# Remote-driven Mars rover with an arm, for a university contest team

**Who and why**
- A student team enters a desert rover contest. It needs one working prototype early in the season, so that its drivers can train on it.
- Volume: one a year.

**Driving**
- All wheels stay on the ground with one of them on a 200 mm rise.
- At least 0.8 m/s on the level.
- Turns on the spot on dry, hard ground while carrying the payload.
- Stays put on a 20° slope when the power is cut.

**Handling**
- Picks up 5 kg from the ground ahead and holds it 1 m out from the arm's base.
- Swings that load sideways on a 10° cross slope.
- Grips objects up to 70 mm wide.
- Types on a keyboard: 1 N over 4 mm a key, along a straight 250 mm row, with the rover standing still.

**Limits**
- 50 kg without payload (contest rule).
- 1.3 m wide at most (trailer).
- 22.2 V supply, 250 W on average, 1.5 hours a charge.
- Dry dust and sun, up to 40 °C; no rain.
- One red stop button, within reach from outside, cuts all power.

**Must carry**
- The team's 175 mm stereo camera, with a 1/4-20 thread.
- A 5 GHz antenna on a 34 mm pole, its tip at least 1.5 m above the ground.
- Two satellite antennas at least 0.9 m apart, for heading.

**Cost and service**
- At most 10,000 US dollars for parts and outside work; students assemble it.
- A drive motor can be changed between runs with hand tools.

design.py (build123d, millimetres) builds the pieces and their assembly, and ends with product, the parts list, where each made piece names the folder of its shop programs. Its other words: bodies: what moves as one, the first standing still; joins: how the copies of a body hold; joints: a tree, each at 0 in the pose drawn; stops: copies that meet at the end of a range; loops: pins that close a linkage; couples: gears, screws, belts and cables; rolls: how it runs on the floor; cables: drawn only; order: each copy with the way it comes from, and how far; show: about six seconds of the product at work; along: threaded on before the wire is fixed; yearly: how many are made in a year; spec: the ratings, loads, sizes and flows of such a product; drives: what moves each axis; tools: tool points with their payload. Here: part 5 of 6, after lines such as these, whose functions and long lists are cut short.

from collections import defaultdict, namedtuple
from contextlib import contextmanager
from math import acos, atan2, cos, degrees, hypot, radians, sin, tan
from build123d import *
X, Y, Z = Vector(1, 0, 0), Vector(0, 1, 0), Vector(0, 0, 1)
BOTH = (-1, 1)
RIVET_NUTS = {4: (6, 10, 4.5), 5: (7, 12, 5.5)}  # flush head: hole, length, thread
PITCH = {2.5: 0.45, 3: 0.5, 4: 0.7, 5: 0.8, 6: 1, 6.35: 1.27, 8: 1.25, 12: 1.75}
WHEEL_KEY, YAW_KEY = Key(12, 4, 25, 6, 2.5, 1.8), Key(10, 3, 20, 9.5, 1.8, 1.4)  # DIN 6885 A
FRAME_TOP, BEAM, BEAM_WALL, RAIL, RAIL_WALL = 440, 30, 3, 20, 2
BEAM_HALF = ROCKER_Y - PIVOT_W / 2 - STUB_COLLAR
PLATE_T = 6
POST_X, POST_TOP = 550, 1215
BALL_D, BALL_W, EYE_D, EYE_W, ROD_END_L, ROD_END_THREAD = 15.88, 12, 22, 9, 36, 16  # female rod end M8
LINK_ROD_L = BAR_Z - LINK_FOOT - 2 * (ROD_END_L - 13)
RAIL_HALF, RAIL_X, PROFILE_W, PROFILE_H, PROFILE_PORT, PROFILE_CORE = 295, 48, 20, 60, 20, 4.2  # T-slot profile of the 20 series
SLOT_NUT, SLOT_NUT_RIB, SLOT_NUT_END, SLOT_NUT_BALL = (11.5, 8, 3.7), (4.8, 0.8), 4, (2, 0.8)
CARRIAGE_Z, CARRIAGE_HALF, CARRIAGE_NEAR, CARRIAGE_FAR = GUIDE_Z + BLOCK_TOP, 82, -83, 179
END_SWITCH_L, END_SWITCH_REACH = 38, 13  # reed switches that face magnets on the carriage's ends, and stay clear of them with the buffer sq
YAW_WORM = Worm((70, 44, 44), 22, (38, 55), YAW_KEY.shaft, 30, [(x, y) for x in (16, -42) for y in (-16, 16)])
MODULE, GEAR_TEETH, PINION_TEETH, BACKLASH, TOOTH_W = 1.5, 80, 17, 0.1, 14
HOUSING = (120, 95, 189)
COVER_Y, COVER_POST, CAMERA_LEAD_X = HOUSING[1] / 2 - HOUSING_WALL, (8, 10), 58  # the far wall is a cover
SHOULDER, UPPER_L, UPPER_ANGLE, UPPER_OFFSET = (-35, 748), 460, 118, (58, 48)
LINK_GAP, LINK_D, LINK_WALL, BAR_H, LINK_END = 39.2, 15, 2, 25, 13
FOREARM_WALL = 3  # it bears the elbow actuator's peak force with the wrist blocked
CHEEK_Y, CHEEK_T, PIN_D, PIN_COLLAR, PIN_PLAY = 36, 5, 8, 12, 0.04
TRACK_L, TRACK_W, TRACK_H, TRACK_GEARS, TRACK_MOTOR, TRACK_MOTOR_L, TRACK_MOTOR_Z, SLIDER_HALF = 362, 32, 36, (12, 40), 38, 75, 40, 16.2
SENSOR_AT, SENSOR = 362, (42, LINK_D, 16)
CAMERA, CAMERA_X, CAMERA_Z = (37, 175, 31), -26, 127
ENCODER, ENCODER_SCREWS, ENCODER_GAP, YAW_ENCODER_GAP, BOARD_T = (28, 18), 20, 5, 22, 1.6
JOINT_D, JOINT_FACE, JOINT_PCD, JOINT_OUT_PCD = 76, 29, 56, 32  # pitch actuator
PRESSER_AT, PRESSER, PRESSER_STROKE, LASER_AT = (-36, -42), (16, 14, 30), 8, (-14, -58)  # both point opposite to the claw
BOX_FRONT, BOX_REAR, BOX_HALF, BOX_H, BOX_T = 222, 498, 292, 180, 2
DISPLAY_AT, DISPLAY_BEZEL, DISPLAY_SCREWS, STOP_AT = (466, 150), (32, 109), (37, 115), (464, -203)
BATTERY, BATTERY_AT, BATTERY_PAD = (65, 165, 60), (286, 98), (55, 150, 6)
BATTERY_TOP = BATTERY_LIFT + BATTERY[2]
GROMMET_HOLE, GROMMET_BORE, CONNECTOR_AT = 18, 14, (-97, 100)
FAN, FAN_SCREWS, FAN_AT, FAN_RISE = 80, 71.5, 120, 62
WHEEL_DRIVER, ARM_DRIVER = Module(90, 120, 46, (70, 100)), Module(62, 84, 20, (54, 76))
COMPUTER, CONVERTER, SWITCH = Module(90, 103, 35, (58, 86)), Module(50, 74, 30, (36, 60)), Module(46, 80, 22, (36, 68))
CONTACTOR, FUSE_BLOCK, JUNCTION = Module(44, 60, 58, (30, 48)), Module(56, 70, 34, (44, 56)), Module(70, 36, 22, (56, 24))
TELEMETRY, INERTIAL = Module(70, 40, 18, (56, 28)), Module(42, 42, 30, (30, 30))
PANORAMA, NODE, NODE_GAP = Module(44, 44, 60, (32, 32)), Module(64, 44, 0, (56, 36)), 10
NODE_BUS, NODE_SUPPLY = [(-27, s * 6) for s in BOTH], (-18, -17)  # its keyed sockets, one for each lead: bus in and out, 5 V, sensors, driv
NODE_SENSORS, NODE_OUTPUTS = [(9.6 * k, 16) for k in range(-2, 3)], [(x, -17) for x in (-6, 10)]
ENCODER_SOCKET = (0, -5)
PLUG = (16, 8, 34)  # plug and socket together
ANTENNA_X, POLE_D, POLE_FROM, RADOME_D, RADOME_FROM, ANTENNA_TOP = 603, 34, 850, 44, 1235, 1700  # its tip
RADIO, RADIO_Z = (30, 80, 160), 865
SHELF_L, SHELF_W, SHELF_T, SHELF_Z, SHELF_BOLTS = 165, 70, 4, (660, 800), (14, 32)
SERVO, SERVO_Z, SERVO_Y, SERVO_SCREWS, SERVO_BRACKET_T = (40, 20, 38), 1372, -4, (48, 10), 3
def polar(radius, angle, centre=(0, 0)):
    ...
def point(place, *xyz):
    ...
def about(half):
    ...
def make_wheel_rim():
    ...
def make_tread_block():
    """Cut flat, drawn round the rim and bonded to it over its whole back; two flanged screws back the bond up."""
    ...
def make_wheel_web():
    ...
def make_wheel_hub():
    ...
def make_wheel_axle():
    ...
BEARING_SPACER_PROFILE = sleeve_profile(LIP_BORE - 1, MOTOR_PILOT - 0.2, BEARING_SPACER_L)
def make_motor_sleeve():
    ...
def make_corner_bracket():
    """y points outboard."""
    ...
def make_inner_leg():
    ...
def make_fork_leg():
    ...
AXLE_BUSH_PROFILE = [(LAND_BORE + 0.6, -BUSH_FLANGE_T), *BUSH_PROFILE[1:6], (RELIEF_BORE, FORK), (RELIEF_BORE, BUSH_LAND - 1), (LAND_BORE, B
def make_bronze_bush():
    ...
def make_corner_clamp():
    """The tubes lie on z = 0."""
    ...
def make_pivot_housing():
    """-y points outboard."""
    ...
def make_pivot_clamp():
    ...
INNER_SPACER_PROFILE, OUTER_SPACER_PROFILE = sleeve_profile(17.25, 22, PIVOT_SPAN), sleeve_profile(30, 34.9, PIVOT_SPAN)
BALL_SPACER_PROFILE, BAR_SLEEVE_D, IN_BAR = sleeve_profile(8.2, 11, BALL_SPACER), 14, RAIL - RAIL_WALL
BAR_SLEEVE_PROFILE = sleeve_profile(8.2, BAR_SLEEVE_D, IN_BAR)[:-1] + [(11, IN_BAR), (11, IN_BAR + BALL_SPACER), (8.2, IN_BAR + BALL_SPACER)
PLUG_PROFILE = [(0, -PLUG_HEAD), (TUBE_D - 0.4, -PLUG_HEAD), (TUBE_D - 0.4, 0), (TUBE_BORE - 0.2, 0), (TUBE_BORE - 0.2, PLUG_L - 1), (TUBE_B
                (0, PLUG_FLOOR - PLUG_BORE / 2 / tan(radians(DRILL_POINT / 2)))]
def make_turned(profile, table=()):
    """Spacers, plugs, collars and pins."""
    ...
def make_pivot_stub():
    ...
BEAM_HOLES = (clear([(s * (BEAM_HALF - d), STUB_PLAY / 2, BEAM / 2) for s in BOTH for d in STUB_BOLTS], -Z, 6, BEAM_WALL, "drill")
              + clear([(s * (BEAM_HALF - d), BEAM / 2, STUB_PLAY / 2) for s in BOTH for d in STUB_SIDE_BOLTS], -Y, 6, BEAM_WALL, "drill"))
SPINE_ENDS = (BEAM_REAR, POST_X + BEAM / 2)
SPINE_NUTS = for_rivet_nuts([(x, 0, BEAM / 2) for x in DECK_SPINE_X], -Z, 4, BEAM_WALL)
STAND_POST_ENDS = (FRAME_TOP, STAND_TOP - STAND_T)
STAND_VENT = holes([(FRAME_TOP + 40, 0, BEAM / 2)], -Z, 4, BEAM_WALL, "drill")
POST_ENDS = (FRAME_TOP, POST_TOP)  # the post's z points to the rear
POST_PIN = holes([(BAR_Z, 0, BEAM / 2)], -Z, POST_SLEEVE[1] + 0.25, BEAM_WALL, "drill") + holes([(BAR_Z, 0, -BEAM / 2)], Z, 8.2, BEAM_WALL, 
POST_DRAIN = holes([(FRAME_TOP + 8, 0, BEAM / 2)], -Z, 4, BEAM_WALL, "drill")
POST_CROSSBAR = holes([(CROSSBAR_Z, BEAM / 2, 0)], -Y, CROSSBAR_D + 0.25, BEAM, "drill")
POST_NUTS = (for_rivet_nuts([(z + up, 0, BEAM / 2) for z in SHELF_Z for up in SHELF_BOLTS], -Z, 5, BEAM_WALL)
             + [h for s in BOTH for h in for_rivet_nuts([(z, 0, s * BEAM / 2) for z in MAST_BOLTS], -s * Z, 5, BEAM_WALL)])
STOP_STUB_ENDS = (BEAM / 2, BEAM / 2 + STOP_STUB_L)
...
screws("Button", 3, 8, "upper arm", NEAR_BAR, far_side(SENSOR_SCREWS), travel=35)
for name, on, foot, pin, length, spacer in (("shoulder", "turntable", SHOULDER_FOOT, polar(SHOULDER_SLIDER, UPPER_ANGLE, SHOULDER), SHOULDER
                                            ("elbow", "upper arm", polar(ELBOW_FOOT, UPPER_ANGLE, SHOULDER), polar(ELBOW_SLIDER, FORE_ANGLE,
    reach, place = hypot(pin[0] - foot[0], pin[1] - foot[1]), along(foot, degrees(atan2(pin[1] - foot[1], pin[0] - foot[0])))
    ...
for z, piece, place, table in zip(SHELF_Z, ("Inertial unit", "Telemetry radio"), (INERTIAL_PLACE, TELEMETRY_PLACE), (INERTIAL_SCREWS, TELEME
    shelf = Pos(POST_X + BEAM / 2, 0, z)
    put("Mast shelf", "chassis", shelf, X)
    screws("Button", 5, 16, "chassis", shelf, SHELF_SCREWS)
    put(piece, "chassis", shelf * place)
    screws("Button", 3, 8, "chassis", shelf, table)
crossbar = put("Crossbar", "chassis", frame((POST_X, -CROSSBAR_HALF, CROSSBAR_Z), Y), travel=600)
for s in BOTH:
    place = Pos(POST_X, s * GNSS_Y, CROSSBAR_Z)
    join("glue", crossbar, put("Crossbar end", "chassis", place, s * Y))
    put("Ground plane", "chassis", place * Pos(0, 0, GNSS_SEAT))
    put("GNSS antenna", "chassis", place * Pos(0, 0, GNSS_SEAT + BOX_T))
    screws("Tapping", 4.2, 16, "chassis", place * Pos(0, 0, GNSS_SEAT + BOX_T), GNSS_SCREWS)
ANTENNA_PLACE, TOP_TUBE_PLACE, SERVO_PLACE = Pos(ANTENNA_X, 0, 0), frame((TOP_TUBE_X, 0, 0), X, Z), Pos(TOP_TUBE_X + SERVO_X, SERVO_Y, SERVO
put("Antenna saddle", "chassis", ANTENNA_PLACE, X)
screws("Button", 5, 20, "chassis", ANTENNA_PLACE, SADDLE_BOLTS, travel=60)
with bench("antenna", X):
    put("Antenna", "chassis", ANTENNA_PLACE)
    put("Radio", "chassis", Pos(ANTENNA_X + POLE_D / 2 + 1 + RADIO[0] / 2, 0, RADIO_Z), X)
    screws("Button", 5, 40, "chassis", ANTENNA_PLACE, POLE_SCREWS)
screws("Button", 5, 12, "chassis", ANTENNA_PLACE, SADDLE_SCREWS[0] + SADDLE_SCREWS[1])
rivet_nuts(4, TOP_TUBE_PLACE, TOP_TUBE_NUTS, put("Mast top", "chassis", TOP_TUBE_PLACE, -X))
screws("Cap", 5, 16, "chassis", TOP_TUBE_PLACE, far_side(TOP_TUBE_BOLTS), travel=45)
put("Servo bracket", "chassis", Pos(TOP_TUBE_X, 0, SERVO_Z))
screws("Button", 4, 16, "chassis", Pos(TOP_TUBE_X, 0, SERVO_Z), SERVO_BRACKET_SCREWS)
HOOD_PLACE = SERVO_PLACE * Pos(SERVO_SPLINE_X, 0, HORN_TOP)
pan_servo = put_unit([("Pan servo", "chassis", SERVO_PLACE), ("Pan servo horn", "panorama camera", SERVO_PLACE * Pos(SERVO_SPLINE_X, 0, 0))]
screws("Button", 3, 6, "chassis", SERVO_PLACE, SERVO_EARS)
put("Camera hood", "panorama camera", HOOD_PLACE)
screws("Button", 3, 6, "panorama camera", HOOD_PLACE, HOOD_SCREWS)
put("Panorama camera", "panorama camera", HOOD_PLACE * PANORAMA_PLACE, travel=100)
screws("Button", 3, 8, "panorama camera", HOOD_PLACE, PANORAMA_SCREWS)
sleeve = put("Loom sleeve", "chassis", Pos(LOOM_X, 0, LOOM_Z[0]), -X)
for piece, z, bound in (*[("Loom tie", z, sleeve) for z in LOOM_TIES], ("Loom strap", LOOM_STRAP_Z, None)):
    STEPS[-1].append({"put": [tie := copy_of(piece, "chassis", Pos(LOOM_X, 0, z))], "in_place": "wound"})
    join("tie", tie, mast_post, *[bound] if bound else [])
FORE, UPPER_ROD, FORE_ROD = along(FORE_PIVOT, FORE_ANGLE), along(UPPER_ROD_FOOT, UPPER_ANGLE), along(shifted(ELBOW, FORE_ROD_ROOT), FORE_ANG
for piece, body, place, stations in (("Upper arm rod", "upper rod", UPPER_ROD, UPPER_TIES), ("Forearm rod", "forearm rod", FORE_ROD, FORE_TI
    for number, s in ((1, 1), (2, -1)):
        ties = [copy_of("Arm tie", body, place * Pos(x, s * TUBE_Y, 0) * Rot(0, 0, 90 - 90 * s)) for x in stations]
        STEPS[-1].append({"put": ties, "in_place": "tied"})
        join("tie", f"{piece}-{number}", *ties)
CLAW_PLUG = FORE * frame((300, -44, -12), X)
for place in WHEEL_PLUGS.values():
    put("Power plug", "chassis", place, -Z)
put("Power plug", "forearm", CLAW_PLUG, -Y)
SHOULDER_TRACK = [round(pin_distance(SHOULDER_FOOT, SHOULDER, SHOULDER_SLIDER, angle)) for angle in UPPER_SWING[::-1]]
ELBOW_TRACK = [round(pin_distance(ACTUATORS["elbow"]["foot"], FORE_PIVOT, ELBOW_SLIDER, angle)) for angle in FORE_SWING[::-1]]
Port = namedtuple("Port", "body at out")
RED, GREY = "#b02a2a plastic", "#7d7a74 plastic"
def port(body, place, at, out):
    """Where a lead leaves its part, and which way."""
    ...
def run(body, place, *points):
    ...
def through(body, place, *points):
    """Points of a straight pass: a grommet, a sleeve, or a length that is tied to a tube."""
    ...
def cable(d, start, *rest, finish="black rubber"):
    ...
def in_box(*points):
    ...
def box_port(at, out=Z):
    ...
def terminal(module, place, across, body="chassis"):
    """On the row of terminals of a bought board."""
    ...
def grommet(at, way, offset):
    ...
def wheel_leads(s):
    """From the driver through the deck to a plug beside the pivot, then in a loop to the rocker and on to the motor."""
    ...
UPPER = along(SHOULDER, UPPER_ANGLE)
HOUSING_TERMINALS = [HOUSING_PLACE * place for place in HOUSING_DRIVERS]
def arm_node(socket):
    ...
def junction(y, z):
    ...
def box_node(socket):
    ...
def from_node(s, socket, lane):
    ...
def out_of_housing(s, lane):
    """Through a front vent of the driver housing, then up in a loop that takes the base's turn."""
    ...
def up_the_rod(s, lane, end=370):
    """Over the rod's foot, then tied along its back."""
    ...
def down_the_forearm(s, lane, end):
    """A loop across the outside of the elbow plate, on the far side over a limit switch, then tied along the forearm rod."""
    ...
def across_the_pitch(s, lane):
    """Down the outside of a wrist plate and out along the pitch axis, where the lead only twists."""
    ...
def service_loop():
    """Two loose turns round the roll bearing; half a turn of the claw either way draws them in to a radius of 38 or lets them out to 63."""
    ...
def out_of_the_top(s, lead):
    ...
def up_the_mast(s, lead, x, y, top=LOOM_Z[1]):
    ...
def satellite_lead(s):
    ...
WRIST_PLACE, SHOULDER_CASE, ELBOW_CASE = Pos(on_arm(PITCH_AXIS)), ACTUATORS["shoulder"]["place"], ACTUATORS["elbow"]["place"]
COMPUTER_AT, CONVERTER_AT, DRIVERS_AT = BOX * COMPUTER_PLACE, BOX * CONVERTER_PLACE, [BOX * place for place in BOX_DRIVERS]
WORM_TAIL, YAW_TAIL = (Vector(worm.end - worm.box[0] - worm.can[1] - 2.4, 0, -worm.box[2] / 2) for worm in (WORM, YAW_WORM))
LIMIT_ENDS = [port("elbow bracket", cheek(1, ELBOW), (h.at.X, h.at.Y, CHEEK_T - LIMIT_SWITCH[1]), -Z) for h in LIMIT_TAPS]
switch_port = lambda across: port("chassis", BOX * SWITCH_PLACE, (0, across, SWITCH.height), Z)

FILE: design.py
# Supply: two 22.2 V 10 Ah packs in parallel, each with its own protection. Plus runs through the 100 A main fuse and the contactor to the fuse block, minus to the block's negative bus.
# The stop button lies in the contactor's fused coil circuit, and cuts all draw, which lets the five brakes fall in. Motors are rated at 24 V; the packs give 25.2 V full and 19.8 V empty.
# 22.2 V rail: two wheel drivers (40 A fuses, one channel and one brake output a wheel, 11 A rated and 22 A at peak), two arm drivers in the box (10 A), the arm connector (20 A) and the converter (10 A).
# 12 V 10 A from the converter: computer, network switch (which feeds the radio), fans. 5 V 5 A: the box node, and along the bus the arm node, tilt sensor and laser; the nodes give encoders and switches 3.3 V.
# 5 V from the computer: cameras, satellite receivers, inertial unit, telemetry, display, pan servo.
# CAN, 250 kbit/s, is one line with a terminator at each end: computer, right and left wheel driver (which count the wheel encoders), box node, arm connector, junction block, arm node, tilt sensor.
# The pitch actuator has its own driver, which also lifts its brake, and takes 22.2 V and the bus from the junction block.
# Box drivers: rail motor; claw motor and key presser through the arm connector and the junction block. Housing drivers: yaw and roll motors, shoulder and elbow actuators.
# Each node talks to its two drivers over a serial line, which brings back their currents and the counts of the rail and claw encoders. The rail is homed on an end switch, the claw on its open stop.
# The box node reads the rail's end switches and the contactor. The arm node reads the absolute encoders of shoulder, roll, elbow and yaw, and the two limit switches in series:
# when one opens it drops the enable of the actuators' driver, and then only lets them back off.
CABLES = [
    cable(7, box_port((BATTERY_AT[0], -165, BATTERY_TOP)), in_box((318, -178, 100)), box_port((352, -192, CONTACTOR.height)), finish=RED),
    cable(7, box_port((BATTERY_AT[0], 165, BATTERY_TOP)), in_box((296, 110, 116), (338, -120, 114)), box_port((360, -178, CONTACTOR.height)), finish=RED),
    cable(7, box_port((BATTERY_AT[0] + 16, -165, BATTERY_TOP)), in_box((314, -110, 118), (334, 150, 112)), box_port((346, 214, FUSE_BLOCK.height))),
    cable(7, box_port((BATTERY_AT[0] - 16, 165, BATTERY_TOP)), in_box((314, 196, 108)), box_port((358, 216, FUSE_BLOCK.height))),
    cable(6, box_port((364, 166, FUSE_BLOCK.height)), in_box((388, 115, 84)), terminal(WHEEL_DRIVER, BOX * WHEEL_DRIVERS[1], -10)),
    cable(6, box_port((364, 180, FUSE_BLOCK.height)), in_box((378, 120, 104), (404, -35, 90)), terminal(WHEEL_DRIVER, BOX * WHEEL_DRIVERS[0], -10)),
    cable(7, box_port((372, -192, CONTACTOR.height)), in_box((370, -130, 106), (354, 105, 96)), box_port((348, 168, FUSE_BLOCK.height)), finish=RED),
    cable(3, box_port((*STOP_AT, BOX_H - 47), -Z), in_box((450, -206, 55)), box_port((384, -208, 15), X)),
    cable(6, box_port((380, 166, FUSE_BLOCK.height)), in_box((401, 125, 78)), terminal(WHEEL_DRIVER, BOX * WHEEL_DRIVERS[1], 0), finish=RED),
    cable(6, box_port((380, 180, FUSE_BLOCK.height)), in_box((388, 120, 98), (412, -25, 86)), terminal(WHEEL_DRIVER, BOX * WHEEL_DRIVERS[0], 0), finish=RED),
    cable(4, box_port((380, 196, FUSE_BLOCK.height)), in_box((405, 160, 112), (436, 85, 84)), terminal(CONVERTER, CONVERTER_AT, 20), finish=RED),
    cable(4, box_port((380, 210, FUSE_BLOCK.height)), in_box((400, 165, 128), (432, 10, 98)), terminal(ARM_DRIVER, DRIVERS_AT[0], 26), finish=RED),
    cable(4, terminal(ARM_DRIVER, DRIVERS_AT[0], 16), in_box((445, -34, 110)), terminal(ARM_DRIVER, DRIVERS_AT[1], 26), finish=RED),
    cable(7, box_port((348, 190, FUSE_BLOCK.height)), in_box((338, 140, 135), (312, -30, 135)), box_port((BOX_FRONT + 14, CONNECTOR_AT[0] + 4, CONNECTOR_AT[1]), X), finish=RED),
    cable(5, terminal(ARM_DRIVER, DRIVERS_AT[1], -20), in_box((350, -95, 138)), box_port((BOX_FRONT + 14, CONNECTOR_AT[0] - 5, CONNECTOR_AT[1]), X)),
    cable(3, box_node(NODE_BUS[1]), in_box((436, -150, 74), (350, -112, 128)), box_port((BOX_FRONT + 14, CONNECTOR_AT[0], CONNECTOR_AT[1] + 6), X)),
    cable(3, terminal(CONVERTER, CONVERTER_AT, 10), in_box((448, 85, 92)), terminal(COMPUTER, COMPUTER_AT, -36)),
    cable(3, terminal(CONVERTER, CONVERTER_AT, 0), in_box((446, 45, 92)), switch_port(0)),
    cable(3, terminal(CONVERTER, CONVERTER_AT, -10), in_box((440, 5, 60), (444, -110, 46)), box_node(NODE_SUPPLY)),
    *[cable(3, terminal(CONVERTER, CONVERTER_AT, -22 + 3 * s), in_box((420, 25 + 40 * s, 72), (396, s * 150, 118)), port("chassis", BOX * fan_stand(s), (s * 28, -BOX_T - 25, FAN_RISE + 36), -Y)) for s in BOTH],
    cable(3, terminal(COMPUTER, COMPUTER_AT, 12), in_box((452, 156, 130)), box_port((*DISPLAY_AT, BOX_H - 9.2), -Z)),
    cable(3, terminal(COMPUTER, COMPUTER_AT, -24), in_box((440, 108, 96), (424, 70, 60)), terminal(WHEEL_DRIVER, BOX * WHEEL_DRIVERS[1], -30)),
    cable(3, terminal(WHEEL_DRIVER, BOX * WHEEL_DRIVERS[1], -40), in_box((423, 0, 58)), terminal(WHEEL_DRIVER, BOX * WHEEL_DRIVERS[0], 40)),
    cable(3, terminal(WHEEL_DRIVER, BOX * WHEEL_DRIVERS[0], 30), in_box((430, -80, 56), (452, -128, 42)), box_node(NODE_BUS[0])),
    cable(3, box_node(NODE_SENSORS[2]), in_box((430, -150, 66), (408, -192, 34)), box_port((384, -198, 22), X)),
    *[cable(3, box_node(NODE_OUTPUTS[k]), in_box((446, -125, 66 + 40 * k)), terminal(ARM_DRIVER, place, -28)) for k, place in enumerate(DRIVERS_AT)],
    cable(5, switch_port(26), in_box((442, 105, 112)), terminal(COMPUTER, COMPUTER_AT, -10), finish=GREY),
    *wheel_leads(-1), *wheel_leads(1),

    # Rail, and the loop that follows the carriage
    cable(5, terminal(ARM_DRIVER, DRIVERS_AT[0], 0), in_box((440, -30, 68), (380, -3, 36)), grommet(FRONT_GROMMETS[0], -X, -Y * 3.5),
          run("chassis", ORIGIN, (185, -45, 456), (140, -200, 452), (115, -300, 456)), port("chassis", RAIL_MOTOR_PLACE, WORM_TAIL, -X)),
    *[cable(3, box_node(NODE_SENSORS[s > 0]), in_box((448, -105, 48), (436, -15, 38), (380, 3, 30 + 3 * s)), grommet(FRONT_GROMMETS[0], -X, Vector(0, 3, 2.5 * s)),
            run("chassis", ORIGIN, (170, s * 20, 462), (90, s * 230, 470), (30, s * 322, 505), (-12, s * 344, 565)), Port("chassis", Vector(0, s * (RAIL_HALF + END_SWITCH_L - END_SWITCH_REACH), CARRIAGE_Z - 2), s * Y)) for s in BOTH],
    cable(7, port("chassis", CONNECTOR_PLACE, (0, 17, 8), Y), run("chassis", ORIGIN, (208, -130, 475), (190, -200, 464), (155, -228, 464), (126, -195, 466)), run("carriage", HOUSING_PLACE, (34, -90, -60), (20, -32, -50)),
          port("carriage", HOUSING_PLACE * HOUSING_JUNCTION, (0, -JUNCTION.width / 2, JUNCTION.height / 2), -Y)),
    cable(5, junction(0, -8), terminal(ARM_DRIVER, HOUSING_TERMINALS[0], 0, "carriage"), finish=RED),
    cable(4, terminal(ARM_DRIVER, HOUSING_TERMINALS[0], 10, "carriage"), run("carriage", HOUSING_PLACE, (72, 5, 117)), terminal(ARM_DRIVER, HOUSING_TERMINALS[1], 0, "carriage"), finish=RED),
    *[cable(3, arm_node(socket), terminal(ARM_DRIVER, place, -8, "carriage")) for socket, place in zip(NODE_OUTPUTS, HOUSING_TERMINALS)],
    cable(3, junction(-28, 8), run("carriage", HOUSING_PLACE, (58, -28, 76)), arm_node(NODE_BUS[0])),
    cable(4, terminal(ARM_DRIVER, HOUSING_TERMINALS[0], 24, "carriage"), run("carriage", HOUSING_PLACE, (72, 28, 50), (46, 34, -4), (34, 56, -16), (22, 84, 30)), run("carriage", CARRIAGE, (84, 122, 16), (50, 156, 18), (30, 162, 4)),
          port("carriage", CARRIAGE * YAW_MOTOR * Pos(YAW_TAIL), (12, YAW_WORM.can[0] / 2 - 0.6, 4), Y)),
    cable(3, arm_node(NODE_SENSORS[4]), run("carriage", HOUSING_PLACE, (38, 32, 112), (36, 38, 30), (28, 42, -8), (16, 62, -6), (10, 76, 40)), run("carriage", CARRIAGE, (76, 108, 14), (42, 124, 16), (26, 112, -4), (24, 80, -10), (18, 25, -11)),
          through("carriage", CARRIAGE, (0, -7, -1), (0, -7, PLATE_T)), port("carriage", CARRIAGE, (*ENCODER_SOCKET, PLATE_T + YAW_ENCODER_GAP), -Z)),

    # Arm
    cable(3, *from_node(-1, NODE_SENSORS[0], (4, -4)), run("turntable", Pos(on_arm(UPPER_ROD_FOOT)), (32, -60, -22), (12, -72, -4)), port("turntable", SHOULDER_ENCODER, (*ENCODER_SOCKET, 0), -Z)),
    cable(3, *from_node(-1, NODE_BUS[1], (-4, -2)), up_the_rod(-1, (10, -7), 230), run("upper arm", UPPER, (285, -42, -62), (316, -33, -26)), port("upper arm", NEAR_BAR, (SENSOR_AT - SENSOR[0] / 2, 0, -BAR_H / 2 - 8), -X)),
    cable(3, *from_node(1, NODE_SENSORS[2], (4, -4)), up_the_rod(1, (6, -3)), run("elbow bracket", STALK_PLACE, (80, 52, -22), (10, 76, -14)), port("elbow bracket", ELBOW_ENCODER, (*ENCODER_SOCKET, 0), -Z)),
    cable(5, terminal(ARM_DRIVER, HOUSING_TERMINALS[1], 26, "carriage"), out_of_housing(1, (-3, -2)), run("turntable", Pos(on_arm(SHOULDER)), (72, 54, 8), (0, 66, 45), (-90, 58, 35), (-160, 40, 32)),
          run("shoulder actuator", SHOULDER_CASE, (125, 16, 90), (62, 4, 100)), port("shoulder actuator", SHOULDER_CASE, (26, 0, TRACK_MOTOR_Z + TRACK_MOTOR / 2), Z)),
    cable(5, terminal(ARM_DRIVER, HOUSING_TERMINALS[1], 16, "carriage"), out_of_housing(1, (3, 4)), up_the_rod(1, (0, 3), 160), run("upper arm", UPPER, (222, 46, -80), (250, 32, -44), (261, 6, -8)),
          port("elbow actuator", ELBOW_CASE, (TRACK_GEARS[0], 0, TRACK_MOTOR_Z), -X)),
    cable(6, junction(-18, 0), run("carriage", HOUSING_PLACE, (66, -24, 66), (68, -31, 128)), out_of_housing(-1, (2.5, 3)), up_the_rod(-1, (0, 3)), down_the_forearm(-1, (0, 3), 340),
          run("wrist", WRIST_PLACE, (-22, -20, 150), (-24, -12, 80)), port("wrist", WRIST_PLACE, (-JOINT_D / 2 * sin(radians(15)), -16, JOINT_D / 2 * cos(radians(15))), (-0.26, 0, 0.97))),
    cable(5, terminal(ARM_DRIVER, HOUSING_TERMINALS[0], -24, "carriage"), run("carriage", HOUSING_PLACE, (62, -24, 110), (48, -25, 158)), out_of_housing(-1, (-3.5, 4)), up_the_rod(-1, (6, -3)), down_the_forearm(-1, (6, -3), 330),
          across_the_pitch(-1, (-3, 0)), run("head", HEAD, (18, 122, 6), (54, 124, 18)), port("head", HEAD * ROLL_MOTOR, WORM_TAIL, -X)),
    cable(4, junction(18, 8), run("carriage", HOUSING_PLACE, (58, 20, 70), (58, 24, 135)), out_of_housing(1, (-3, 4)), up_the_rod(-1, (-6, -2)), down_the_forearm(-1, (-2, 8), 135), run("forearm", FORE, (160, -46, -84), (232, -46, -36)),
          port("forearm", CLAW_PLUG, (0, 0, -PLUG[2] / 2), -Z)),
    cable(3, port("forearm", CLAW_PLUG, (0, 0, PLUG[2] / 2), Z), run("forearm", FORE, (355, -52, -8)), across_the_pitch(-1, (3, 4)), run("head", HEAD, (14, 110, -8), (42, 96, -14), (66, 62, -15)),
          port("head", HEAD_PLUG, (0, 0, -PLUG[2] / 2), -Z), finish=RED),
    cable(3, port("head", HEAD_PLUG, (0, 0, PLUG[2] / 2), Z), run("head", HEAD, (76, -12, -33), (88, -25, -40)), service_loop(), run("claw", HEAD, (120, -16, -39), (132, -7, -25)), through("claw", LEAD_CLIP, (-4, 0, 3), (4, 0, 3)),
          run("claw", HEAD, (200, 12, -26), (224, 26, -16)), port("claw", HEAD, (CLAW_MOTOR_X + 50, 10.9, 0), Y)),
    cable(3, junction(28, 0), run("carriage", HOUSING_PLACE, (62, 28, 64), (62, 29, 125)), out_of_housing(1, (0, -6)), up_the_rod(1, (6, 3)), down_the_forearm(1, (6, 3), 330),
          across_the_pitch(1, (-3, 0)), run("head", HEAD, (16, -112, -8), (48, -92, -26), (66, -42, -42), (52, -14, -50), (-2, -2, -47)), port("head", presser, (0, -8, PRESSER[1]), Z)),
    cable(2, port("head", presser, (-5, 8, PRESSER[1]), Z), run("head", HEAD, (-21, -6, -53)), port("head", laser, (0, 0, LASER[2]), Z)),
    cable(3, *from_node(1, NODE_SENSORS[1], (-10, 5)), up_the_rod(1, (-4, -2)), down_the_forearm(1, (0, 0), 330),
          across_the_pitch(1, (3, 0)), run("head", HEAD, (18, -106, -2), (50, -86, -20), (68, -40, -37), (56, -14, -38)), port("head", ROLL_ENCODER * Pos(ENCODER_SOCKET), (0, -2, -2), -Y)),
    cable(3, *from_node(1, NODE_SENSORS[3], (6, -10)), up_the_rod(1, (2, -3), 345), run("elbow bracket", STALK_PLACE, (84, 54, -26), (10, 88, -26), (-40, 84, -6)), LIMIT_ENDS[0]),
    cable(2, LIMIT_ENDS[0], run("elbow bracket", STALK_PLACE, (-70, 76, 22)), LIMIT_ENDS[1]),

    # The stereo camera's lead follows the carriage in a loop of its own, and hangs free from the top of the housing: 750 long, where the arm asks 700 at the most
    cable(5, terminal(COMPUTER, COMPUTER_AT, 4), in_box((400, 140, 145), (330, 128, 132), (262, 112, 86)), grommet(FRONT_GROMMETS[1], -X, Vector()), run("chassis", ORIGIN, (196, 130, 506), (182, 195, 484), (154, 220, 482), (132, 185, 484)),
          run("carriage", HOUSING_PLACE, (54, 120, -45), (60, 58, -40)), through("carriage", HOUSING_PLACE, *[(CAMERA_LEAD_X, COVER_Y - 2.5, z) for z in (2, HOUSING[2] + 2)]),
          [("carriage", point(HOUSING_PLACE, CAMERA_LEAD_X - 6, COVER_Y - 12.5, HOUSING[2] + 38), Vector(-5, -6, 7).normalized()),
           ("elbow bracket", point(CAMERA_PLACE, CAMERA[0] / 2 + 52, -76, CAMERA[2] / 2 - 7), Vector(-5, 6, 6).normalized())],
          port("elbow bracket", CAMERA_PLACE, (CAMERA[0] / 2 + 24, -62, CAMERA[2] / 2), X)),

    # Mast
    cable(5, switch_port(-16), in_box((446, 14, 130), (460, -10, 152)), up_the_mast(-1, 0, -13, -5, 1030), run("chassis", ORIGIN, (520, -30, 1078), (580, -34, 1085), (628, -14, 1068)),
          port("chassis", Pos(ANTENNA_X + POLE_D / 2 + 1, 0, RADIO_Z), (RADIO[0] / 2, -6, RADIO[2]), Z)),
    cable(5, port("chassis", Pos(ANTENNA_X + POLE_D / 2 + 1, 0, RADIO_Z), (RADIO[0] / 2, 22, RADIO[2]), Z),
          run("chassis", Pos(ANTENNA_X, 0, 0), (34, 24, 1160), *[(*polar(44, -45 * k), RADOME_FROM + 3 * k) for k in range(16)], (44, -22, RADOME_FROM + 52), (18, -54, RADOME_FROM + 66)), port("chassis", Pos(ANTENNA_X, 0, 0), (0, -RADOME_D / 2, RADOME_FROM + 75), -Y)),

    cable(5, terminal(COMPUTER, COMPUTER_AT, 36), in_box((436, 150, 128), (440, 60, 148)), up_the_mast(1, 0, -13, 5, 1030), run("chassis", ORIGIN, (488, -22, 1115), (462, -40, 1203), (420, -40, 1320), (440, -28, 1392)),
          port("panorama camera", HOOD_PLACE * PANORAMA_PLACE, (-17, -17, PANORAMA.height / 2), Z), finish=GREY),
    cable(3, terminal(COMPUTER, COMPUTER_AT, -18), in_box((446, 110, 135), (455, 40, 156)), up_the_mast(1, 2, -4, 6, 1030), run("chassis", ORIGIN, (505, 10, 1110), (505, 10, 1210), (500, 2, 1290), (478, -2, 1330)),
          port("chassis", SERVO_PLACE, (-SERVO[0] / 2, 0, SERVO_TOP - SERVO[2] + 6), -X)),
    *[cable(3, terminal(COMPUTER, COMPUTER_AT, 30 + 12 * k), in_box((432, 130, 135 + 6 * k), (450, 10, 152 + 4 * k)), out_of_the_top(-1, 3 - k),
            run("chassis", ORIGIN, (492, -26, 660), (550, -38 - 4 * k, 680), (625, -52, z - 30 + 50 * (1 - k)), (x - 8, -56, z + 8)), Port("chassis", Vector(x, -module.width / 2, z + 9), -Y))
      for k, (module, x, z) in enumerate(((INERTIAL, POST_X + BEAM / 2 + INERTIAL_PLACE.position.X, SHELF_Z[0]), (TELEMETRY, POST_X + BEAM / 2 + TELEMETRY_PLACE.position.X, SHELF_Z[1])))],
    satellite_lead(-1), satellite_lead(1),
]

# ======== Pieces: made and bought

def made(name, material, finish, **more):
    return {name: {"folder": name.lower().replace(" ", "_"), "material": material, "finish": finish, **more}}


def bought(name, what, finish, material=None, grams=None, taps=(), **more):
    threads = [{"male": False, "d": h.d, "pitch": PITCH[h.d], "from": numbers(h.at), "to": numbers(h.at + h.way * h.depth)} for h in taps] + more.pop("threads", [])
    given = {"material": material, "grams": grams, "threads": threads}
    return {name: {"bought": what, "finish": finish, **{key: value for key, value in given.items() if value}, **more}}


def rivet_thread(d):
    _, length, threaded = RIVET_NUTS[d]
    return thread(d, threaded - length, -length, False)


SHEET, ALLOY, STRONG_ALLOY, STEEL, STAINLESS = "aluminium 5052-H32", "aluminium 6061-T6", "aluminium 7075-T6", "steel C45", "stainless steel 303"
PIN_STEEL = "alloy steel 42CrMo4"  # bought as quenched and tempered bar
BLACK, ANODISED, ORANGE, BRIGHT = "#232323 paint", "#1c1c1e anodised aluminium", "#e8602c paint", "aluminium"
BLACK_PLASTIC, ORANGE_PLASTIC = "#202022 plastic", "#ee7038 plastic"

WHEEL_MOTOR = "planetary gear motor 56 mm, 71:1, 24 V 200 W, 63 rpm, 20 N m, keyed shaft 12, spring-applied brake 0.4 N m, encoder, suppressed"
RAIL_DRIVE = "worm gear motor 24 V 200 rpm, 0.35 N m, self-locking, 58 x 40, shaft 8 x 25, encoder, suppressed"
YAW_DRIVE = "worm gear motor 24 V 10 rpm, 7 N m, self-locking, 70 x 44, keyed shaft 10 x 30, suppressed"
ROLL_DRIVE = "worm gear motor 24 V 10 rpm, 3.5 N m, self-locking, 58 x 40, shaft 8 x 25 with a second end for an encoder, suppressed"
SHOULDER_DRIVE, ELBOW_DRIVE = (f"electric track linear actuator 24 V, 1500 N, 12 mm/s, self-locking, end switches, stroke {far - near}" for near, far in (SHOULDER_TRACK, ELBOW_TRACK))
PITCH_DRIVE = "joint actuator 76 mm with frameless motor, 36:1 planetary gear, driver and magnetic encoder, 24 V, 18 N m, spring-applied brake 1 N m on the rotor"
CLAW_DRIVE = "planetary gear motor 22 mm, 24 V, 90 rpm, 0.3 N m, D shaft 4, encoder"
THRUST_BEARING = "miniature thrust ball bearing F6-12M, 6 x 12 x 4.5, static 1.6 kN"
PRESSER_DRIVE, PAN_DRIVE = "push solenoid 30 mm, 24 V, 5 N, with return spring", "standard hobby servo 40 x 20, 5 V, 1 N m, with potentiometer"
PIVOT_BEARING, WHEEL_BEARING = "sealed ball bearing 6003-2RS, 17 x 35 x 10", "sealed ball bearing 6804-2RS, 20 x 32 x 7"
SCREW_BEARING = "flanged ball bearing F688-2RS, 8 x 16 x 5, flange 18"
GUIDE, LEAD_SCREW = "profile rail and carriage miniature 15, standard, 580 long, 4.61 kN", "lead screw Tr8 x 8 with flanged nut"
SLEW_BEARING, ROLL_BEARING = "bolted crossed roller bearing 35 x 95 x 15, sealed, static 22.3 kN", "bolted crossed roller bearing 20 x 70 x 12, sealed, static 8.35 kN"
MEMBRANE_GROMMET = "membrane grommet for an 18 hole in 2 mm, IP54, pierced for {} leads"
ROD_END, STOP_BUTTON = "female rod end M8, right-hand, bore 8, 10 kN", "emergency stop button 22 mm, 30 mm head, twist release"
PIECES = {
    **made("Wheel rim", SHEET, BLACK),
    **made("Wheel web", SHEET, BLACK),
    **made("Tread block", "rubber NR", "black rubber"),
    **made("Wheel hub", STEEL, "#2a2a2c zinc steel"),
    **made("Wheel axle", STAINLESS, "#4a4a4c stainless steel"),
    **made("Motor sleeve", ALLOY, ANODISED),
    **made("Bearing spacer", ALLOY, BRIGHT),
    **made("Corner bracket", SHEET, BLACK),
    **made("Inner leg", SHEET, BLACK),
    **made("Fork leg", ALLOY, ANODISED),
    **made("Bronze bush", "phosphor bronze", "bronze"),
    **made("Axle bush", "phosphor bronze", "bronze"),
    **made("Corner clamp", ALLOY, BRIGHT),
    **made("Pivot housing", ALLOY, BRIGHT),
    **made("Pivot clamp", ALLOY, BRIGHT),
    **made("Inner spacer", ALLOY, BRIGHT),
    **made("Outer spacer", ALLOY, BRIGHT),
    **made("Tube plug", ALLOY, BRIGHT),
    **made("Pivot stub", STEEL, "zinc steel"),
    **made("Axle beam", ALLOY, BLACK),
    **made("Spine", ALLOY, BLACK),
    **made("Side rail", ALLOY, BLACK),
    **made("Rear member", ALLOY, BLACK),
    **made("Stand post", ALLOY, BLACK),
    **made("Stand plate", ALLOY, BLACK),
    **made("Mast post", ALLOY, BLACK),
    **made("Stop stub", ALLOY, BLACK),
    **made("Stop pin", ALLOY, BLACK),
    **made("Differential bar", ALLOY, ANODISED),
    **made("Differential pin", STAINLESS, "stainless steel"),
    **made("Ball spacer", STAINLESS, "stainless steel"),
    **made("Bar sleeve", STAINLESS, "stainless steel"),
    **made("Link lug", ALLOY, ANODISED),
    **made("Rail end plate", ALLOY, BRIGHT),
    **made("Screw coupling", ALLOY, BRIGHT),
    **made("Screw collar", ALLOY, BRIGHT),
    **made("Nut block", ALLOY, BRIGHT),
    **made("Carriage plate", ALLOY, "#3a3c40 anodised aluminium"),
    **made("Carriage skirt", SHEET, BRIGHT),
    **made("Slew shim", SHEET, BRIGHT),
    **made("Yaw gear", STRONG_ALLOY, ANODISED),
    **made("Yaw pinion", STEEL, "blackened steel"),
    **made("Turntable", ALLOY, ANODISED),
    **made("Foot bar", ALLOY, ANODISED),
    **made("Housing bar", ALLOY, BRIGHT),
    **made("Driver housing", "PETG", ORANGE_PLASTIC),
    **made("Housing cover", "PETG", ORANGE_PLASTIC),
    **made("Shoulder plate", ALLOY, ANODISED),
    **made("Elbow plate", ALLOY, ANODISED),
    **made("Wrist plate", ALLOY, ANODISED),
    **made("Wrist spacer", ALLOY, ANODISED),
    **made("Upper arm bar", ALLOY, ANODISED),
    **made("Upper arm rod", ALLOY, ANODISED),
    **made("Forearm tube", STRONG_ALLOY, ANODISED),
    **made("Forearm rod", ALLOY, ANODISED),
    **made("Pivot shaft", STAINLESS, "stainless steel"),
    **made("Encoder shaft", STAINLESS, "stainless steel"),
    **made("Shoulder foot pin", PIN_STEEL, "blackened steel"),
    **made("Elbow foot pin", PIN_STEEL, "blackened steel"),
    **made("Camera stalk", "PETG", BLACK_PLASTIC),
    **made("Head bracket", SHEET, ANODISED),
    **made("Palm block", STRONG_ALLOY, ANODISED),
    **made("Claw motor block", ALLOY, ANODISED),
    **made("Palm plate", ALLOY, ANODISED),
    **made("Claw nut", "brass C360", "brass"),
    **made("Claw screw", PIN_STEEL, "blackened steel", threads=thread(6, CLAW_SHANK, CLAW_JOURNAL)),
    **made("Claw link", ALLOY, ANODISED),
    **made("Claw pin", STAINLESS, "stainless steel"),
    **made("Finger", "PETG", "#d2452a plastic"),
    **made("Finger pad", "rubber NR", "black rubber"),
    **made("Deck", SHEET, ORANGE),
    **made("Box front", SHEET, ORANGE),
    **made("Box back", SHEET, ORANGE),
    **made("Lid", "PC", "clear"),
    **made("Lid gasket", "foam", "#d9602f foam"),
    **made("Lid strip", SHEET, BRIGHT),
    **made("End filter mat", "foam", "black foam"),
    **made("Front filter mat", "foam", "black foam"),
    **made("Battery tray", "PETG", BLACK_PLASTIC),
    **made("Battery pad", "foam", "black foam"),
    **made("Fan stand", SHEET, BRIGHT),
    **made("Battery strap", SHEET, BRIGHT),
    **made("CAN node board", "FR4", "green plastic"),
    **made("Encoder board", "FR4", "green plastic"),
    **made("Mast top", ALLOY, ANODISED),
    **made("Mast shelf", SHEET, ANODISED),
    **made("Antenna saddle", "PETG", BLACK_PLASTIC),
    **made("Crossbar end", "PETG", BLACK_PLASTIC),
    **made("Ground plane", SHEET, "#7c8288 anodised aluminium"),
    **made("Servo bracket", SHEET, ANODISED),
    **made("Camera hood", "PETG", ORANGE_PLASTIC),
    **bought("Rocker tube", "roll-wrapped carbon fibre tube 22 x 18, cut to length", "#26272b plastic", "carbon fibre", 176),
    **bought("Crossbar", "roll-wrapped carbon fibre tube 16 x 14, cut to length", "#26272b plastic", "carbon fibre", 82),
    **bought("Rail beam", "aluminium T-slot profile 20 x 60, slot 5, black, cut to 590, ends tapped M5", ANODISED, "aluminium 6063-T6", 715, PROFILE_END_TAPS),
    **bought("Wheel motor", WHEEL_MOTOR, "#2a2a2c paint", "steel", 2100, WHEEL_MOTOR_TAPS),
    **bought("Wheel motor shaft", WHEEL_MOTOR, "steel", "steel", 50),
    **bought("Parallel key", "parallel key DIN6885 A 4 x 4 x 25, steel C45", "steel", "steel C45", 3),
    **bought("Yaw key", "parallel key DIN6885 A 3 x 3 x 20, steel C45", "steel", "steel C45", 1.4),
    **bought("Hub circlip", "shaft circlip DIN 471 20 x 1.2, groove 19 x 1.3", "blackened steel", "spring steel", 1.3, flexible=True),
    **bought("Pivot circlip", "bore circlip DIN 472 35 x 1.5, groove 37 x 1.6", "blackened steel", "spring steel", 3.5, flexible=True),
    **bought("Rail motor", RAIL_DRIVE, "#55585c paint", "zinc alloy", 390, WORM_TAPS),
    **bought("Rail motor shaft", RAIL_DRIVE, "steel", "steel", 22),
    **bought("Yaw motor", YAW_DRIVE, "zinc alloy", "zinc alloy", 700, YAW_WORM_TAPS),
    **bought("Yaw motor shaft", YAW_DRIVE, "steel", "steel", 38),
    **bought("Roll motor", ROLL_DRIVE, "#6f7a80 paint", "zinc alloy", 390, WORM_TAPS + WORM_REAR_TAPS),
    **bought("Roll motor shaft", ROLL_DRIVE, "steel", "steel", 24),
    **bought("Shoulder actuator", SHOULDER_DRIVE, "aluminium", "aluminium", 1050),
    **bought("Shoulder slider", SHOULDER_DRIVE, "black plastic", "aluminium", 80, TRACK_TAPS),
    **bought("Elbow actuator", ELBOW_DRIVE, "aluminium", "aluminium", 1050),
    **bought("Elbow slider", ELBOW_DRIVE, "black plastic", "aluminium", 80, TRACK_TAPS),
    **bought("Pitch actuator", PITCH_DRIVE, ANODISED, "aluminium", 640, JOINT_TAPS),
    **bought("Pitch actuator output", PITCH_DRIVE, "steel", "steel", 90, JOINT_OUTPUT_TAPS),
    **bought("Claw motor", CLAW_DRIVE, "#3a3c44 paint", "steel", 85, CLAW_MOTOR_TAPS),
    **bought("Claw motor shaft", CLAW_DRIVE, "steel", "steel", 5),
    **bought("Presser coil", PRESSER_DRIVE, "#3a3c44 paint", "steel", 30, LASER_TAPS),
    **bought("Presser plunger", PRESSER_DRIVE, "steel", "steel", 9),
    **bought("Presser tip", "rubber end cap for a 5 mm rod", "black rubber", "rubber NR", 0.4),
    **bought("Pan servo", PAN_DRIVE, "black plastic", "plastic", 52),
    **bought("Pan servo horn", PAN_DRIVE, "aluminium", "aluminium", 5, HORN_TAPS),
    **bought("Guide rail", GUIDE, "steel", "steel", 615),
    **bought("Guide block", GUIDE, "steel", "steel", 59, BLOCK_TAPS),
    **bought("Lead screw", LEAD_SCREW, "stainless steel", "stainless steel", 195),
    **bought("Lead nut", LEAD_SCREW, "brass", "brass", 13),
    **bought("Slew bearing inner ring", SLEW_BEARING, "steel", "bearing steel", 270, SLEW_INNER_TAPS),
    **bought("Slew bearing outer ring", SLEW_BEARING, "steel", "bearing steel", 350),
    **bought("Roll bearing inner ring", ROLL_BEARING, "blackened steel", "bearing steel", 90, ROLL_INNER_TAPS),
    **bought("Roll bearing outer ring", ROLL_BEARING, "blackened steel", "bearing steel", 200),
    **bought("Bearing 6003 inner ring", PIVOT_BEARING, "steel", "bearing steel", 12),
    **bought("Bearing 6003 outer ring", PIVOT_BEARING, "blackened steel", "bearing steel", 27),
    **bought("Bearing 6804 inner ring", WHEEL_BEARING, "steel", "bearing steel", 6),
    **bought("Bearing 6804 outer ring", WHEEL_BEARING, "steel", "bearing steel", 12),
    **bought("Bearing F688 inner ring", SCREW_BEARING, "steel", "bearing steel", 1.4),
    **bought("Bearing F688 outer ring", SCREW_BEARING, "steel", "bearing steel", 3),
    **bought("Bearing 684 inner ring", "BEARING 684", "steel"),
    **bought("Bearing 684 outer ring", "BEARING 684", "steel"),
    **bought("Thrust bearing housing washer", THRUST_BEARING, "steel", "bearing steel", 1.4),
    **bought("Thrust bearing shaft washer", THRUST_BEARING, "steel", "bearing steel", 0.8),
    **bought("Claw bush", "sintered bronze bush 6 x 8 x 4, oiled", "bronze", "sintered bronze", 0.6),
    **bought("Claw washer", "nylon washer 4.3 x 9 x 0.8", "white plastic", "PA6", 0.05),
    **bought("Pivot bush", "flanged composite bush 8 x 10 x 5.5, flange 15", "tin-plated steel", "mild steel strip with sintered bronze and PTFE lining", 1.9),
    **bought("Rod end", ROD_END, "zinc steel", "zinc steel", 32.7, threads=thread(8, -ROD_END_L, ROD_END_THREAD - ROD_END_L, False)),
    **bought("Rod end ball", ROD_END, "chrome", "bearing steel", 10.3),
    **bought("Link rod", f"threaded rod M8 x {LINK_ROD_L:g}", "zinc steel", "steel", 92, threads=thread(8, 0, LINK_ROD_L)),
    **bought("Rubber buffer", "rubber buffer 20 x 20, one stud M6 x 6", "black rubber", "rubber NR", 14, threads=thread(6, 0, -6)),
    **bought("Stop sleeve", "polyurethane rubber sleeve for a 16 mm pin, 20 x 20, 90 Shore A", "black rubber", "rubber", 3),
    **bought("End switch", "reed switch in a threaded barrel M8 x 38, 0.5 A, with its nut", "nickel", "brass", 14, threads=thread(8, PLATE_T, -END_SWITCH_REACH)),
    **bought("Limit switch", "reed switch in a threaded barrel M6 x 20, normally closed, 0.25 A, with its nut", "blackened steel", "brass", 4, threads=thread(6, CHEEK_T, 0)),
    **bought("End magnet", "MAGNET 6x3", "nickel"),
    **bought("Encoder magnet", "neodymium disc magnet 6 x 3, magnetised across its diameter", "nickel", "neodymium", 0.6),
    **bought("Battery", "lithium polymer battery 6S 22.2 V 10 Ah in a hard case, with protection board, thermistor and keyed socket", "#2b3a55 plastic", "plastic", 1350),
    **bought("Wheel driver", "dual-channel motor driver 24 V 60 A with CAN in and out, encoder inputs and brake outputs, on tapped feet", "#c8372d paint", "aluminium", 400, feet(WHEEL_DRIVER)),
    **bought("Arm driver", "dual-channel motor driver 24 V 10 A with encoder inputs, enable and addressed serial port, on tapped feet", "#3b2a5a plastic", "FR4", 55, feet(ARM_DRIVER)),
    **bought("Computer", "embedded graphics computer 12 V 25 W with heat sink", "#303032 paint", "aluminium", 260, feet(COMPUTER)),
    **bought("Converter", "DC-DC converter 24 V to 12 V 10 A and 5 V 5 A", "aluminium", "aluminium", 150, feet(CONVERTER)),
    **bought("Network switch", "five-port Ethernet switch 12 V 3 W with 24 V passive supply for the radio", "#d8d8d8 plastic", "plastic", 70, feet(SWITCH)),
    **bought("Contactor", "contactor 24 V coil, 150 A, normally open, with 100 A main fuse, 1 A coil fuse and auxiliary contact", "black plastic", "plastic", 300, feet(CONTACTOR)),
    **bought("Fuse block", "six-way blade fuse block 100 A with negative bus", "black plastic", "plastic", 140, feet(FUSE_BLOCK)),
    **bought("Junction block", "cased terminal block, 2 x 30 A and 14 x 5 A, with cable clamp", "#55585c plastic", "plastic", 45, feet(JUNCTION)),
    **bought("Fan", "fan 80 x 25, 12 V 2 W", "black plastic", "plastic", 80),
    **bought("Display", "character LCD module 1602 large, 122 x 44, 5 V, on tapped posts", "#2f35b8 plastic", "FR4", 75, DISPLAY_TAPS),
    **bought("Stop button", STOP_BUTTON, "#e0472c plastic", "plastic", 25, threads=thread(22, 0, -14, pitch=1.5)),
    **bought("Stop contacts", "contact block 2 NC with ring nut M22 x 1.5, 10 A", "black plastic", "plastic", 30, threads=thread(22, -BOX_T, -15, False, 1.5)),
    **bought("Arm connector", "keyed panel connector, 2 x 30 A and 14 x 5 A, with its plug", "#c9c6c0 plastic", "plastic", 28),
    **bought("Power plug", "keyed plug and socket, 2 x 30 A and 6 signal pins, on its lead", "#d9b224 plastic", "PA6", 7),
    **bought("Loom sleeve", "split braided cable sleeve 40", "black fabric", "fabric", 25, flexible=True),
    **bought("Loom tie", "hook-and-loop cable tie 5 x 250", "#4a4a4c plastic", "fabric", 1, flexible=True),
    **bought("Loom strap", "hook-and-loop strap 16 x 250", "#b8352c plastic", "fabric", 3, flexible=True),
    **bought("Arm tie", "cable tie 4 x 150", "black plastic", "PA6", 0.5, flexible=True),
    **bought("Rocker tie", "cable tie 7.6 x 200", "black plastic", "PA6", 2.5, flexible=True),
    **bought("Lead clip", "self-adhesive cable clip for 3 mm", "black plastic", "PA6", 0.3),
    **bought("Grommet", "rubber grommet 14 bore for an 18 hole in 2 mm", "black rubber", "rubber EPDM", 2),
    **bought("Left mast grommet", MEMBRANE_GROMMET.format(4), "black rubber", "rubber EPDM", 2),
    **bought("Right mast grommet", MEMBRANE_GROMMET.format(3), "black rubber", "rubber EPDM", 2),
    **bought("Small grommet", "rubber grommet 5 bore for a 9 hole in 6 mm", "black rubber", "rubber EPDM", 1),
    **bought("Stereo camera", "stereo camera 175 mm, USB 5 V 2 W, 1/4-20 thread", "#2c3033 plastic", "aluminium", 230, CAMERA_TAP),
    **bought("Camera screw", "countersunk socket screw 1/4-20 x 5/8", "stainless steel", "stainless steel", 4.5, threads=thread(6.35, -3.2, -16)),
    **bought("Tilt sensor", "tilt sensor, CAN with terminator, 5 V", "black plastic", "plastic", 30, SENSOR_TAPS),
    **bought("Cross-hair laser", "cross-hair laser module 5 V 5 mW", "black plastic", "aluminium", 9, LASER_TAPS),
    **bought("Inertial unit", "inertial unit with compass, 5 V", "#b8362e plastic", "aluminium", 60, feet(INERTIAL)),
    **bought("Telemetry radio", "telemetry radio 900 MHz and 433 MHz, 5 V 1 W", "#2c2c3c plastic", "plastic", 45, feet(TELEMETRY)),
    **bought("Panorama camera", "camera module with lens, USB 5 V 1 W", "black plastic", "plastic", 70, feet(PANORAMA)),
    **bought("Antenna", "omnidirectional antenna 5 GHz 13 dBi on its pole", "#c4c4c2 plastic", "plastic", 820, POLE_TAPS),
    **bought("Radio", "outdoor radio 5 GHz and 2.4 GHz, 24 V 8 W", "white plastic", "plastic", 300, RADIO_TAPS),
    **bought("GNSS antenna", "satellite receiver with multi-band antenna 60 x 82, USB 5 V", "#3d464b plastic", "plastic", 120),
    **bought("Shoulder screw 8x10 with thread lock", "shoulder screw 8 x 10, M6, ISO 7379, 12.9", "steel", "alloy steel 12.9", 11, threads=thread(6, 0, -11)),
    **bought("Shoulder screw 8x20 with thread lock", "shoulder screw 8 x 20, M6, ISO 7379, 12.9", "steel", "alloy steel 12.9", 15, threads=thread(6, 0, -11)),
    **bought("Standoff M3x10", "hexagon standoff M3 x 10, tapped through", "brass", "brass", 1.6, threads=thread(3, 0, NODE_GAP, False)),
    **bought("Board spacer 5", "nylon spacer 3.2 x 6 x 5", "white plastic", "PA6", 0.1),
    **bought("Board spacer 22", "nylon spacer 3.2 x 6 x 22", "white plastic", "PA6", 0.5),
    **bought("Rod plug", "ribbed rubber plug for an 11 mm bore", "black rubber", "rubber EPDM", 0.7),
    **bought("Forearm plug", "ribbed rubber plug for a 9 mm bore", "black rubber", "rubber EPDM", 0.5),
    **bought("Stop spacer", "steel spacer 5.3 x 10 x 20, blackened", "blackened steel", "steel", 8.9),
    **bought("Motor spacer", "aluminium spacer 4.3 x 8 x 40", "aluminium", "aluminium", 3.9),
    **bought("Post sleeve", "aluminium spacer 8.4 x 16 x 30", "aluminium", "aluminium", 11.8),
    **bought("Foot spacer 3", "nylon spacer 8.4 x 14 x 3", "black plastic", "PA6", 0.3),
    **bought("Foot spacer 19", "nylon spacer 8.4 x 14 x 19", "black plastic", "PA6", 2.1),
    **bought("Rivet nut M4", "blind rivet nut M4, flush head, sheet 0.5-3, steel", "zinc steel", "zinc steel", 1.1, threads=rivet_thread(4)),
    **bought("Rivet nut M5", "blind rivet nut M5, flush head, sheet 0.5-3, steel", "zinc steel", "zinc steel", 1.6, threads=rivet_thread(5)),
    **bought("Slot nut M3", "T-slot nut for profile, slot 5, M3, drop-in with ball, steel", "zinc steel", "mild steel", 2.5, threads=thread(3, SLOT_NUT_RIB[1], -SLOT_NUT[2], False)),
    **bought("Slot nut M5", "T-slot nut for profile, slot 5, M5, drop-in with ball, steel", "zinc steel", "mild steel", 2.2, threads=thread(5, SLOT_NUT_RIB[1], -SLOT_NUT[2], False)),
    **bought("Large washer M4", "large washer ISO7093 M4, 12 x 1, stainless", "stainless steel", "stainless steel", 0.8),
    **bought("Large washer M5", "large washer ISO7093 M5, 15 x 1, stainless", "stainless steel", "stainless steel", 1.2),
    **bought("Large washer M8", "large washer ISO7093 M8, 24 x 2, stainless", "stainless steel", "stainless steel", 6.2),
    **bought("Washer M12", "ISO7089 M12", "zinc steel"),
    **bought("Jam nut M8", "ISO4035 M8", "zinc steel"),
    **bought("Lock nut M3", "ISO10511 M3", "zinc steel"),
    **bought("Lock nut M4", "ISO10511 M4", "zinc steel"),
    **bought("Lock nut M5", "ISO7040 M5", "zinc steel"),
    **bought("Lock nut M8", "ISO7040 M8", "zinc steel"),
    **bought("Lock nut M12", "ISO7040 M12", "zinc steel"),
}


def placed(piece, shape):
    return [place * shape for place in PLACES[piece]]


if __name__ == "__main__":
    assembly = Compound(children=[
        *placed("Wheel rim", make_wheel_rim()),  # Wheel rim
        *placed("Wheel web", make_wheel_web()),  # Wheel web
        *placed("Tread block", make_tread_block()),  # Tread block
        *placed("Wheel hub", make_wheel_hub()),  # Wheel hub
        *placed("Wheel axle", make_wheel_axle()),  # Wheel axle
        *placed("Motor sleeve", make_motor_sleeve()),  # Motor sleeve
        *placed("Bearing spacer", make_turned(BEARING_SPACER_PROFILE)),  # Bearing spacer
        *placed("Corner bracket", make_corner_bracket()),  # Corner bracket
        *placed("Inner leg", make_inner_leg()),  # Inner leg
        *placed("Fork leg", make_fork_leg()),  # Fork leg
        *placed("Bronze bush", make_bronze_bush()),  # Bronze bush
        *placed("Axle bush", make_turned(AXLE_BUSH_PROFILE)),  # Axle bush
        *placed("Corner clamp", make_corner_clamp()),  # Corner clamp
        *placed("Pivot housing", make_pivot_housing()),  # Pivot housing
        *placed("Pivot clamp", make_pivot_clamp()),  # Pivot clamp
        *placed("Inner spacer", make_turned(INNER_SPACER_PROFILE)),  # Inner spacer
        *placed("Outer spacer", make_turned(OUTER_SPACER_PROFILE)),  # Outer spacer
        *placed("Tube plug", make_turned(PLUG_PROFILE)),  # Tube plug
        *placed("Pivot stub", make_pivot_stub()),  # Pivot stub
        *placed("Axle beam", make_member(about(BEAM_HALF), BEAM_HOLES)),  # Axle beam
        *placed("Spine", make_member(SPINE_ENDS, SPINE_NUTS)),  # Spine
        *placed("Side rail", make_side_rail()),  # Side rail
        *placed("Rear member", make_rear_member()),  # Rear member

        *placed("Stand post", make_member(STAND_POST_ENDS, STAND_VENT)),  # Stand post
        *placed("Stand plate", make_stand_plate()),  # Stand plate
        *placed("Mast post", make_member(POST_ENDS, POST_PIN, POST_DRAIN, POST_CROSSBAR, POST_NUTS)),  # Mast post
        *placed("Stop stub", make_member(STOP_STUB_ENDS, STOP_SEAT)),  # Stop stub
        *placed("Stop pin", make_stop_pin()),  # Stop pin
        *placed("Differential bar", make_differential_bar()),  # Differential bar
        *placed("Differential pin", make_turned(DIFF_PIN_PROFILE, DIFF_PIN_TAP)),  # Differential pin
        *placed("Ball spacer", make_turned(BALL_SPACER_PROFILE)),  # Ball spacer
        *placed("Bar sleeve", make_turned(BAR_SLEEVE_PROFILE)),  # Bar sleeve
        *placed("Link lug", make_link_lug()),  # Link lug
        *placed("Rail beam", make_rail_beam()),  # Rail beam
        *placed("Rail end plate", make_rail_end_plate()),  # Rail end plate
        *placed("Screw coupling", make_turned(COUPLING_PROFILE, COUPLING_SETS)),  # Screw coupling
        *placed("Screw collar", make_turned(COLLAR_PROFILE, COLLAR_SET)),  # Screw collar
        *placed("Nut block", make_nut_block()),  # Nut block
        *placed("Carriage plate", make_carriage_plate()),  # Carriage plate
        *placed("Carriage skirt", make_carriage_skirt()),  # Carriage skirt
        *placed("Slew shim", make_slew_shim()),  # Slew shim
        *placed("Yaw gear", make_spur_gear(GEAR_PROFILE, GEAR_TEETH, GEAR_TAPS)),  # Yaw gear
        *placed("Yaw pinion", make_spur_gear(PINION_PROFILE, PINION_TEETH, PINION_SET, YAW_KEY)),  # Yaw pinion
        *placed("Turntable", make_turntable()),  # Turntable
        *placed("Foot bar", make_foot_bar()),  # Foot bar
        *placed("Housing bar", make_housing_bar()),  # Housing bar
        *placed("Driver housing", make_driver_housing()),  # Driver housing
        *placed("Housing cover", make_housing_cover()),  # Housing cover
        *placed("Shoulder plate", make_shoulder_plate()),  # Shoulder plate
        *placed("Elbow plate", make_elbow_plate()),  # Elbow plate
        *placed("Wrist plate", make_wrist_plate()),  # Wrist plate
        *placed("Wrist spacer", make_turned(WRIST_SPACER_PROFILE, WRIST_SPACER_TAPS)),  # Wrist spacer
        *placed("Upper arm bar", make_upper_arm_bar()),  # Upper arm bar
        *placed("Upper arm rod", make_arm_rod(UPPER_ROD_HOLES)),  # Upper arm rod
        *placed("Forearm tube", make_arm_rod(FOREARM_HOLES, FOREARM_WALL)),  # Forearm tube
        *placed("Forearm rod", make_arm_rod(FORE_ROD_HOLES)),  # Forearm rod
        *placed("Pivot shaft", make_turned(PIN_PROFILE, PIN_TAPS)),  # Pivot shaft
        *placed("Encoder shaft", make_turned(PIN_PROFILE, ENCODER_PIN_HOLES)),  # Encoder shaft
        *placed("Shoulder foot pin", make_turned(SHOULDER_PIN_PROFILE, SHOULDER_PIN_TAPS)),  # Shoulder foot pin
        *placed("Elbow foot pin", make_turned(ELBOW_PIN_PROFILE, ELBOW_PIN_TAPS)),  # Elbow foot pin
        *placed("Camera stalk", make_camera_stalk()),  # Camera stalk
        *placed("Head bracket", make_head_bracket()),  # Head bracket
        *placed("Palm block", make_palm_block()),  # Palm block
        *placed("Claw motor block", make_claw_motor_block()),  # Claw motor block
        *placed("Palm plate", make_palm_plate()),  # Palm plate
        *placed("Claw nut", make_claw_nut()),  # Claw nut
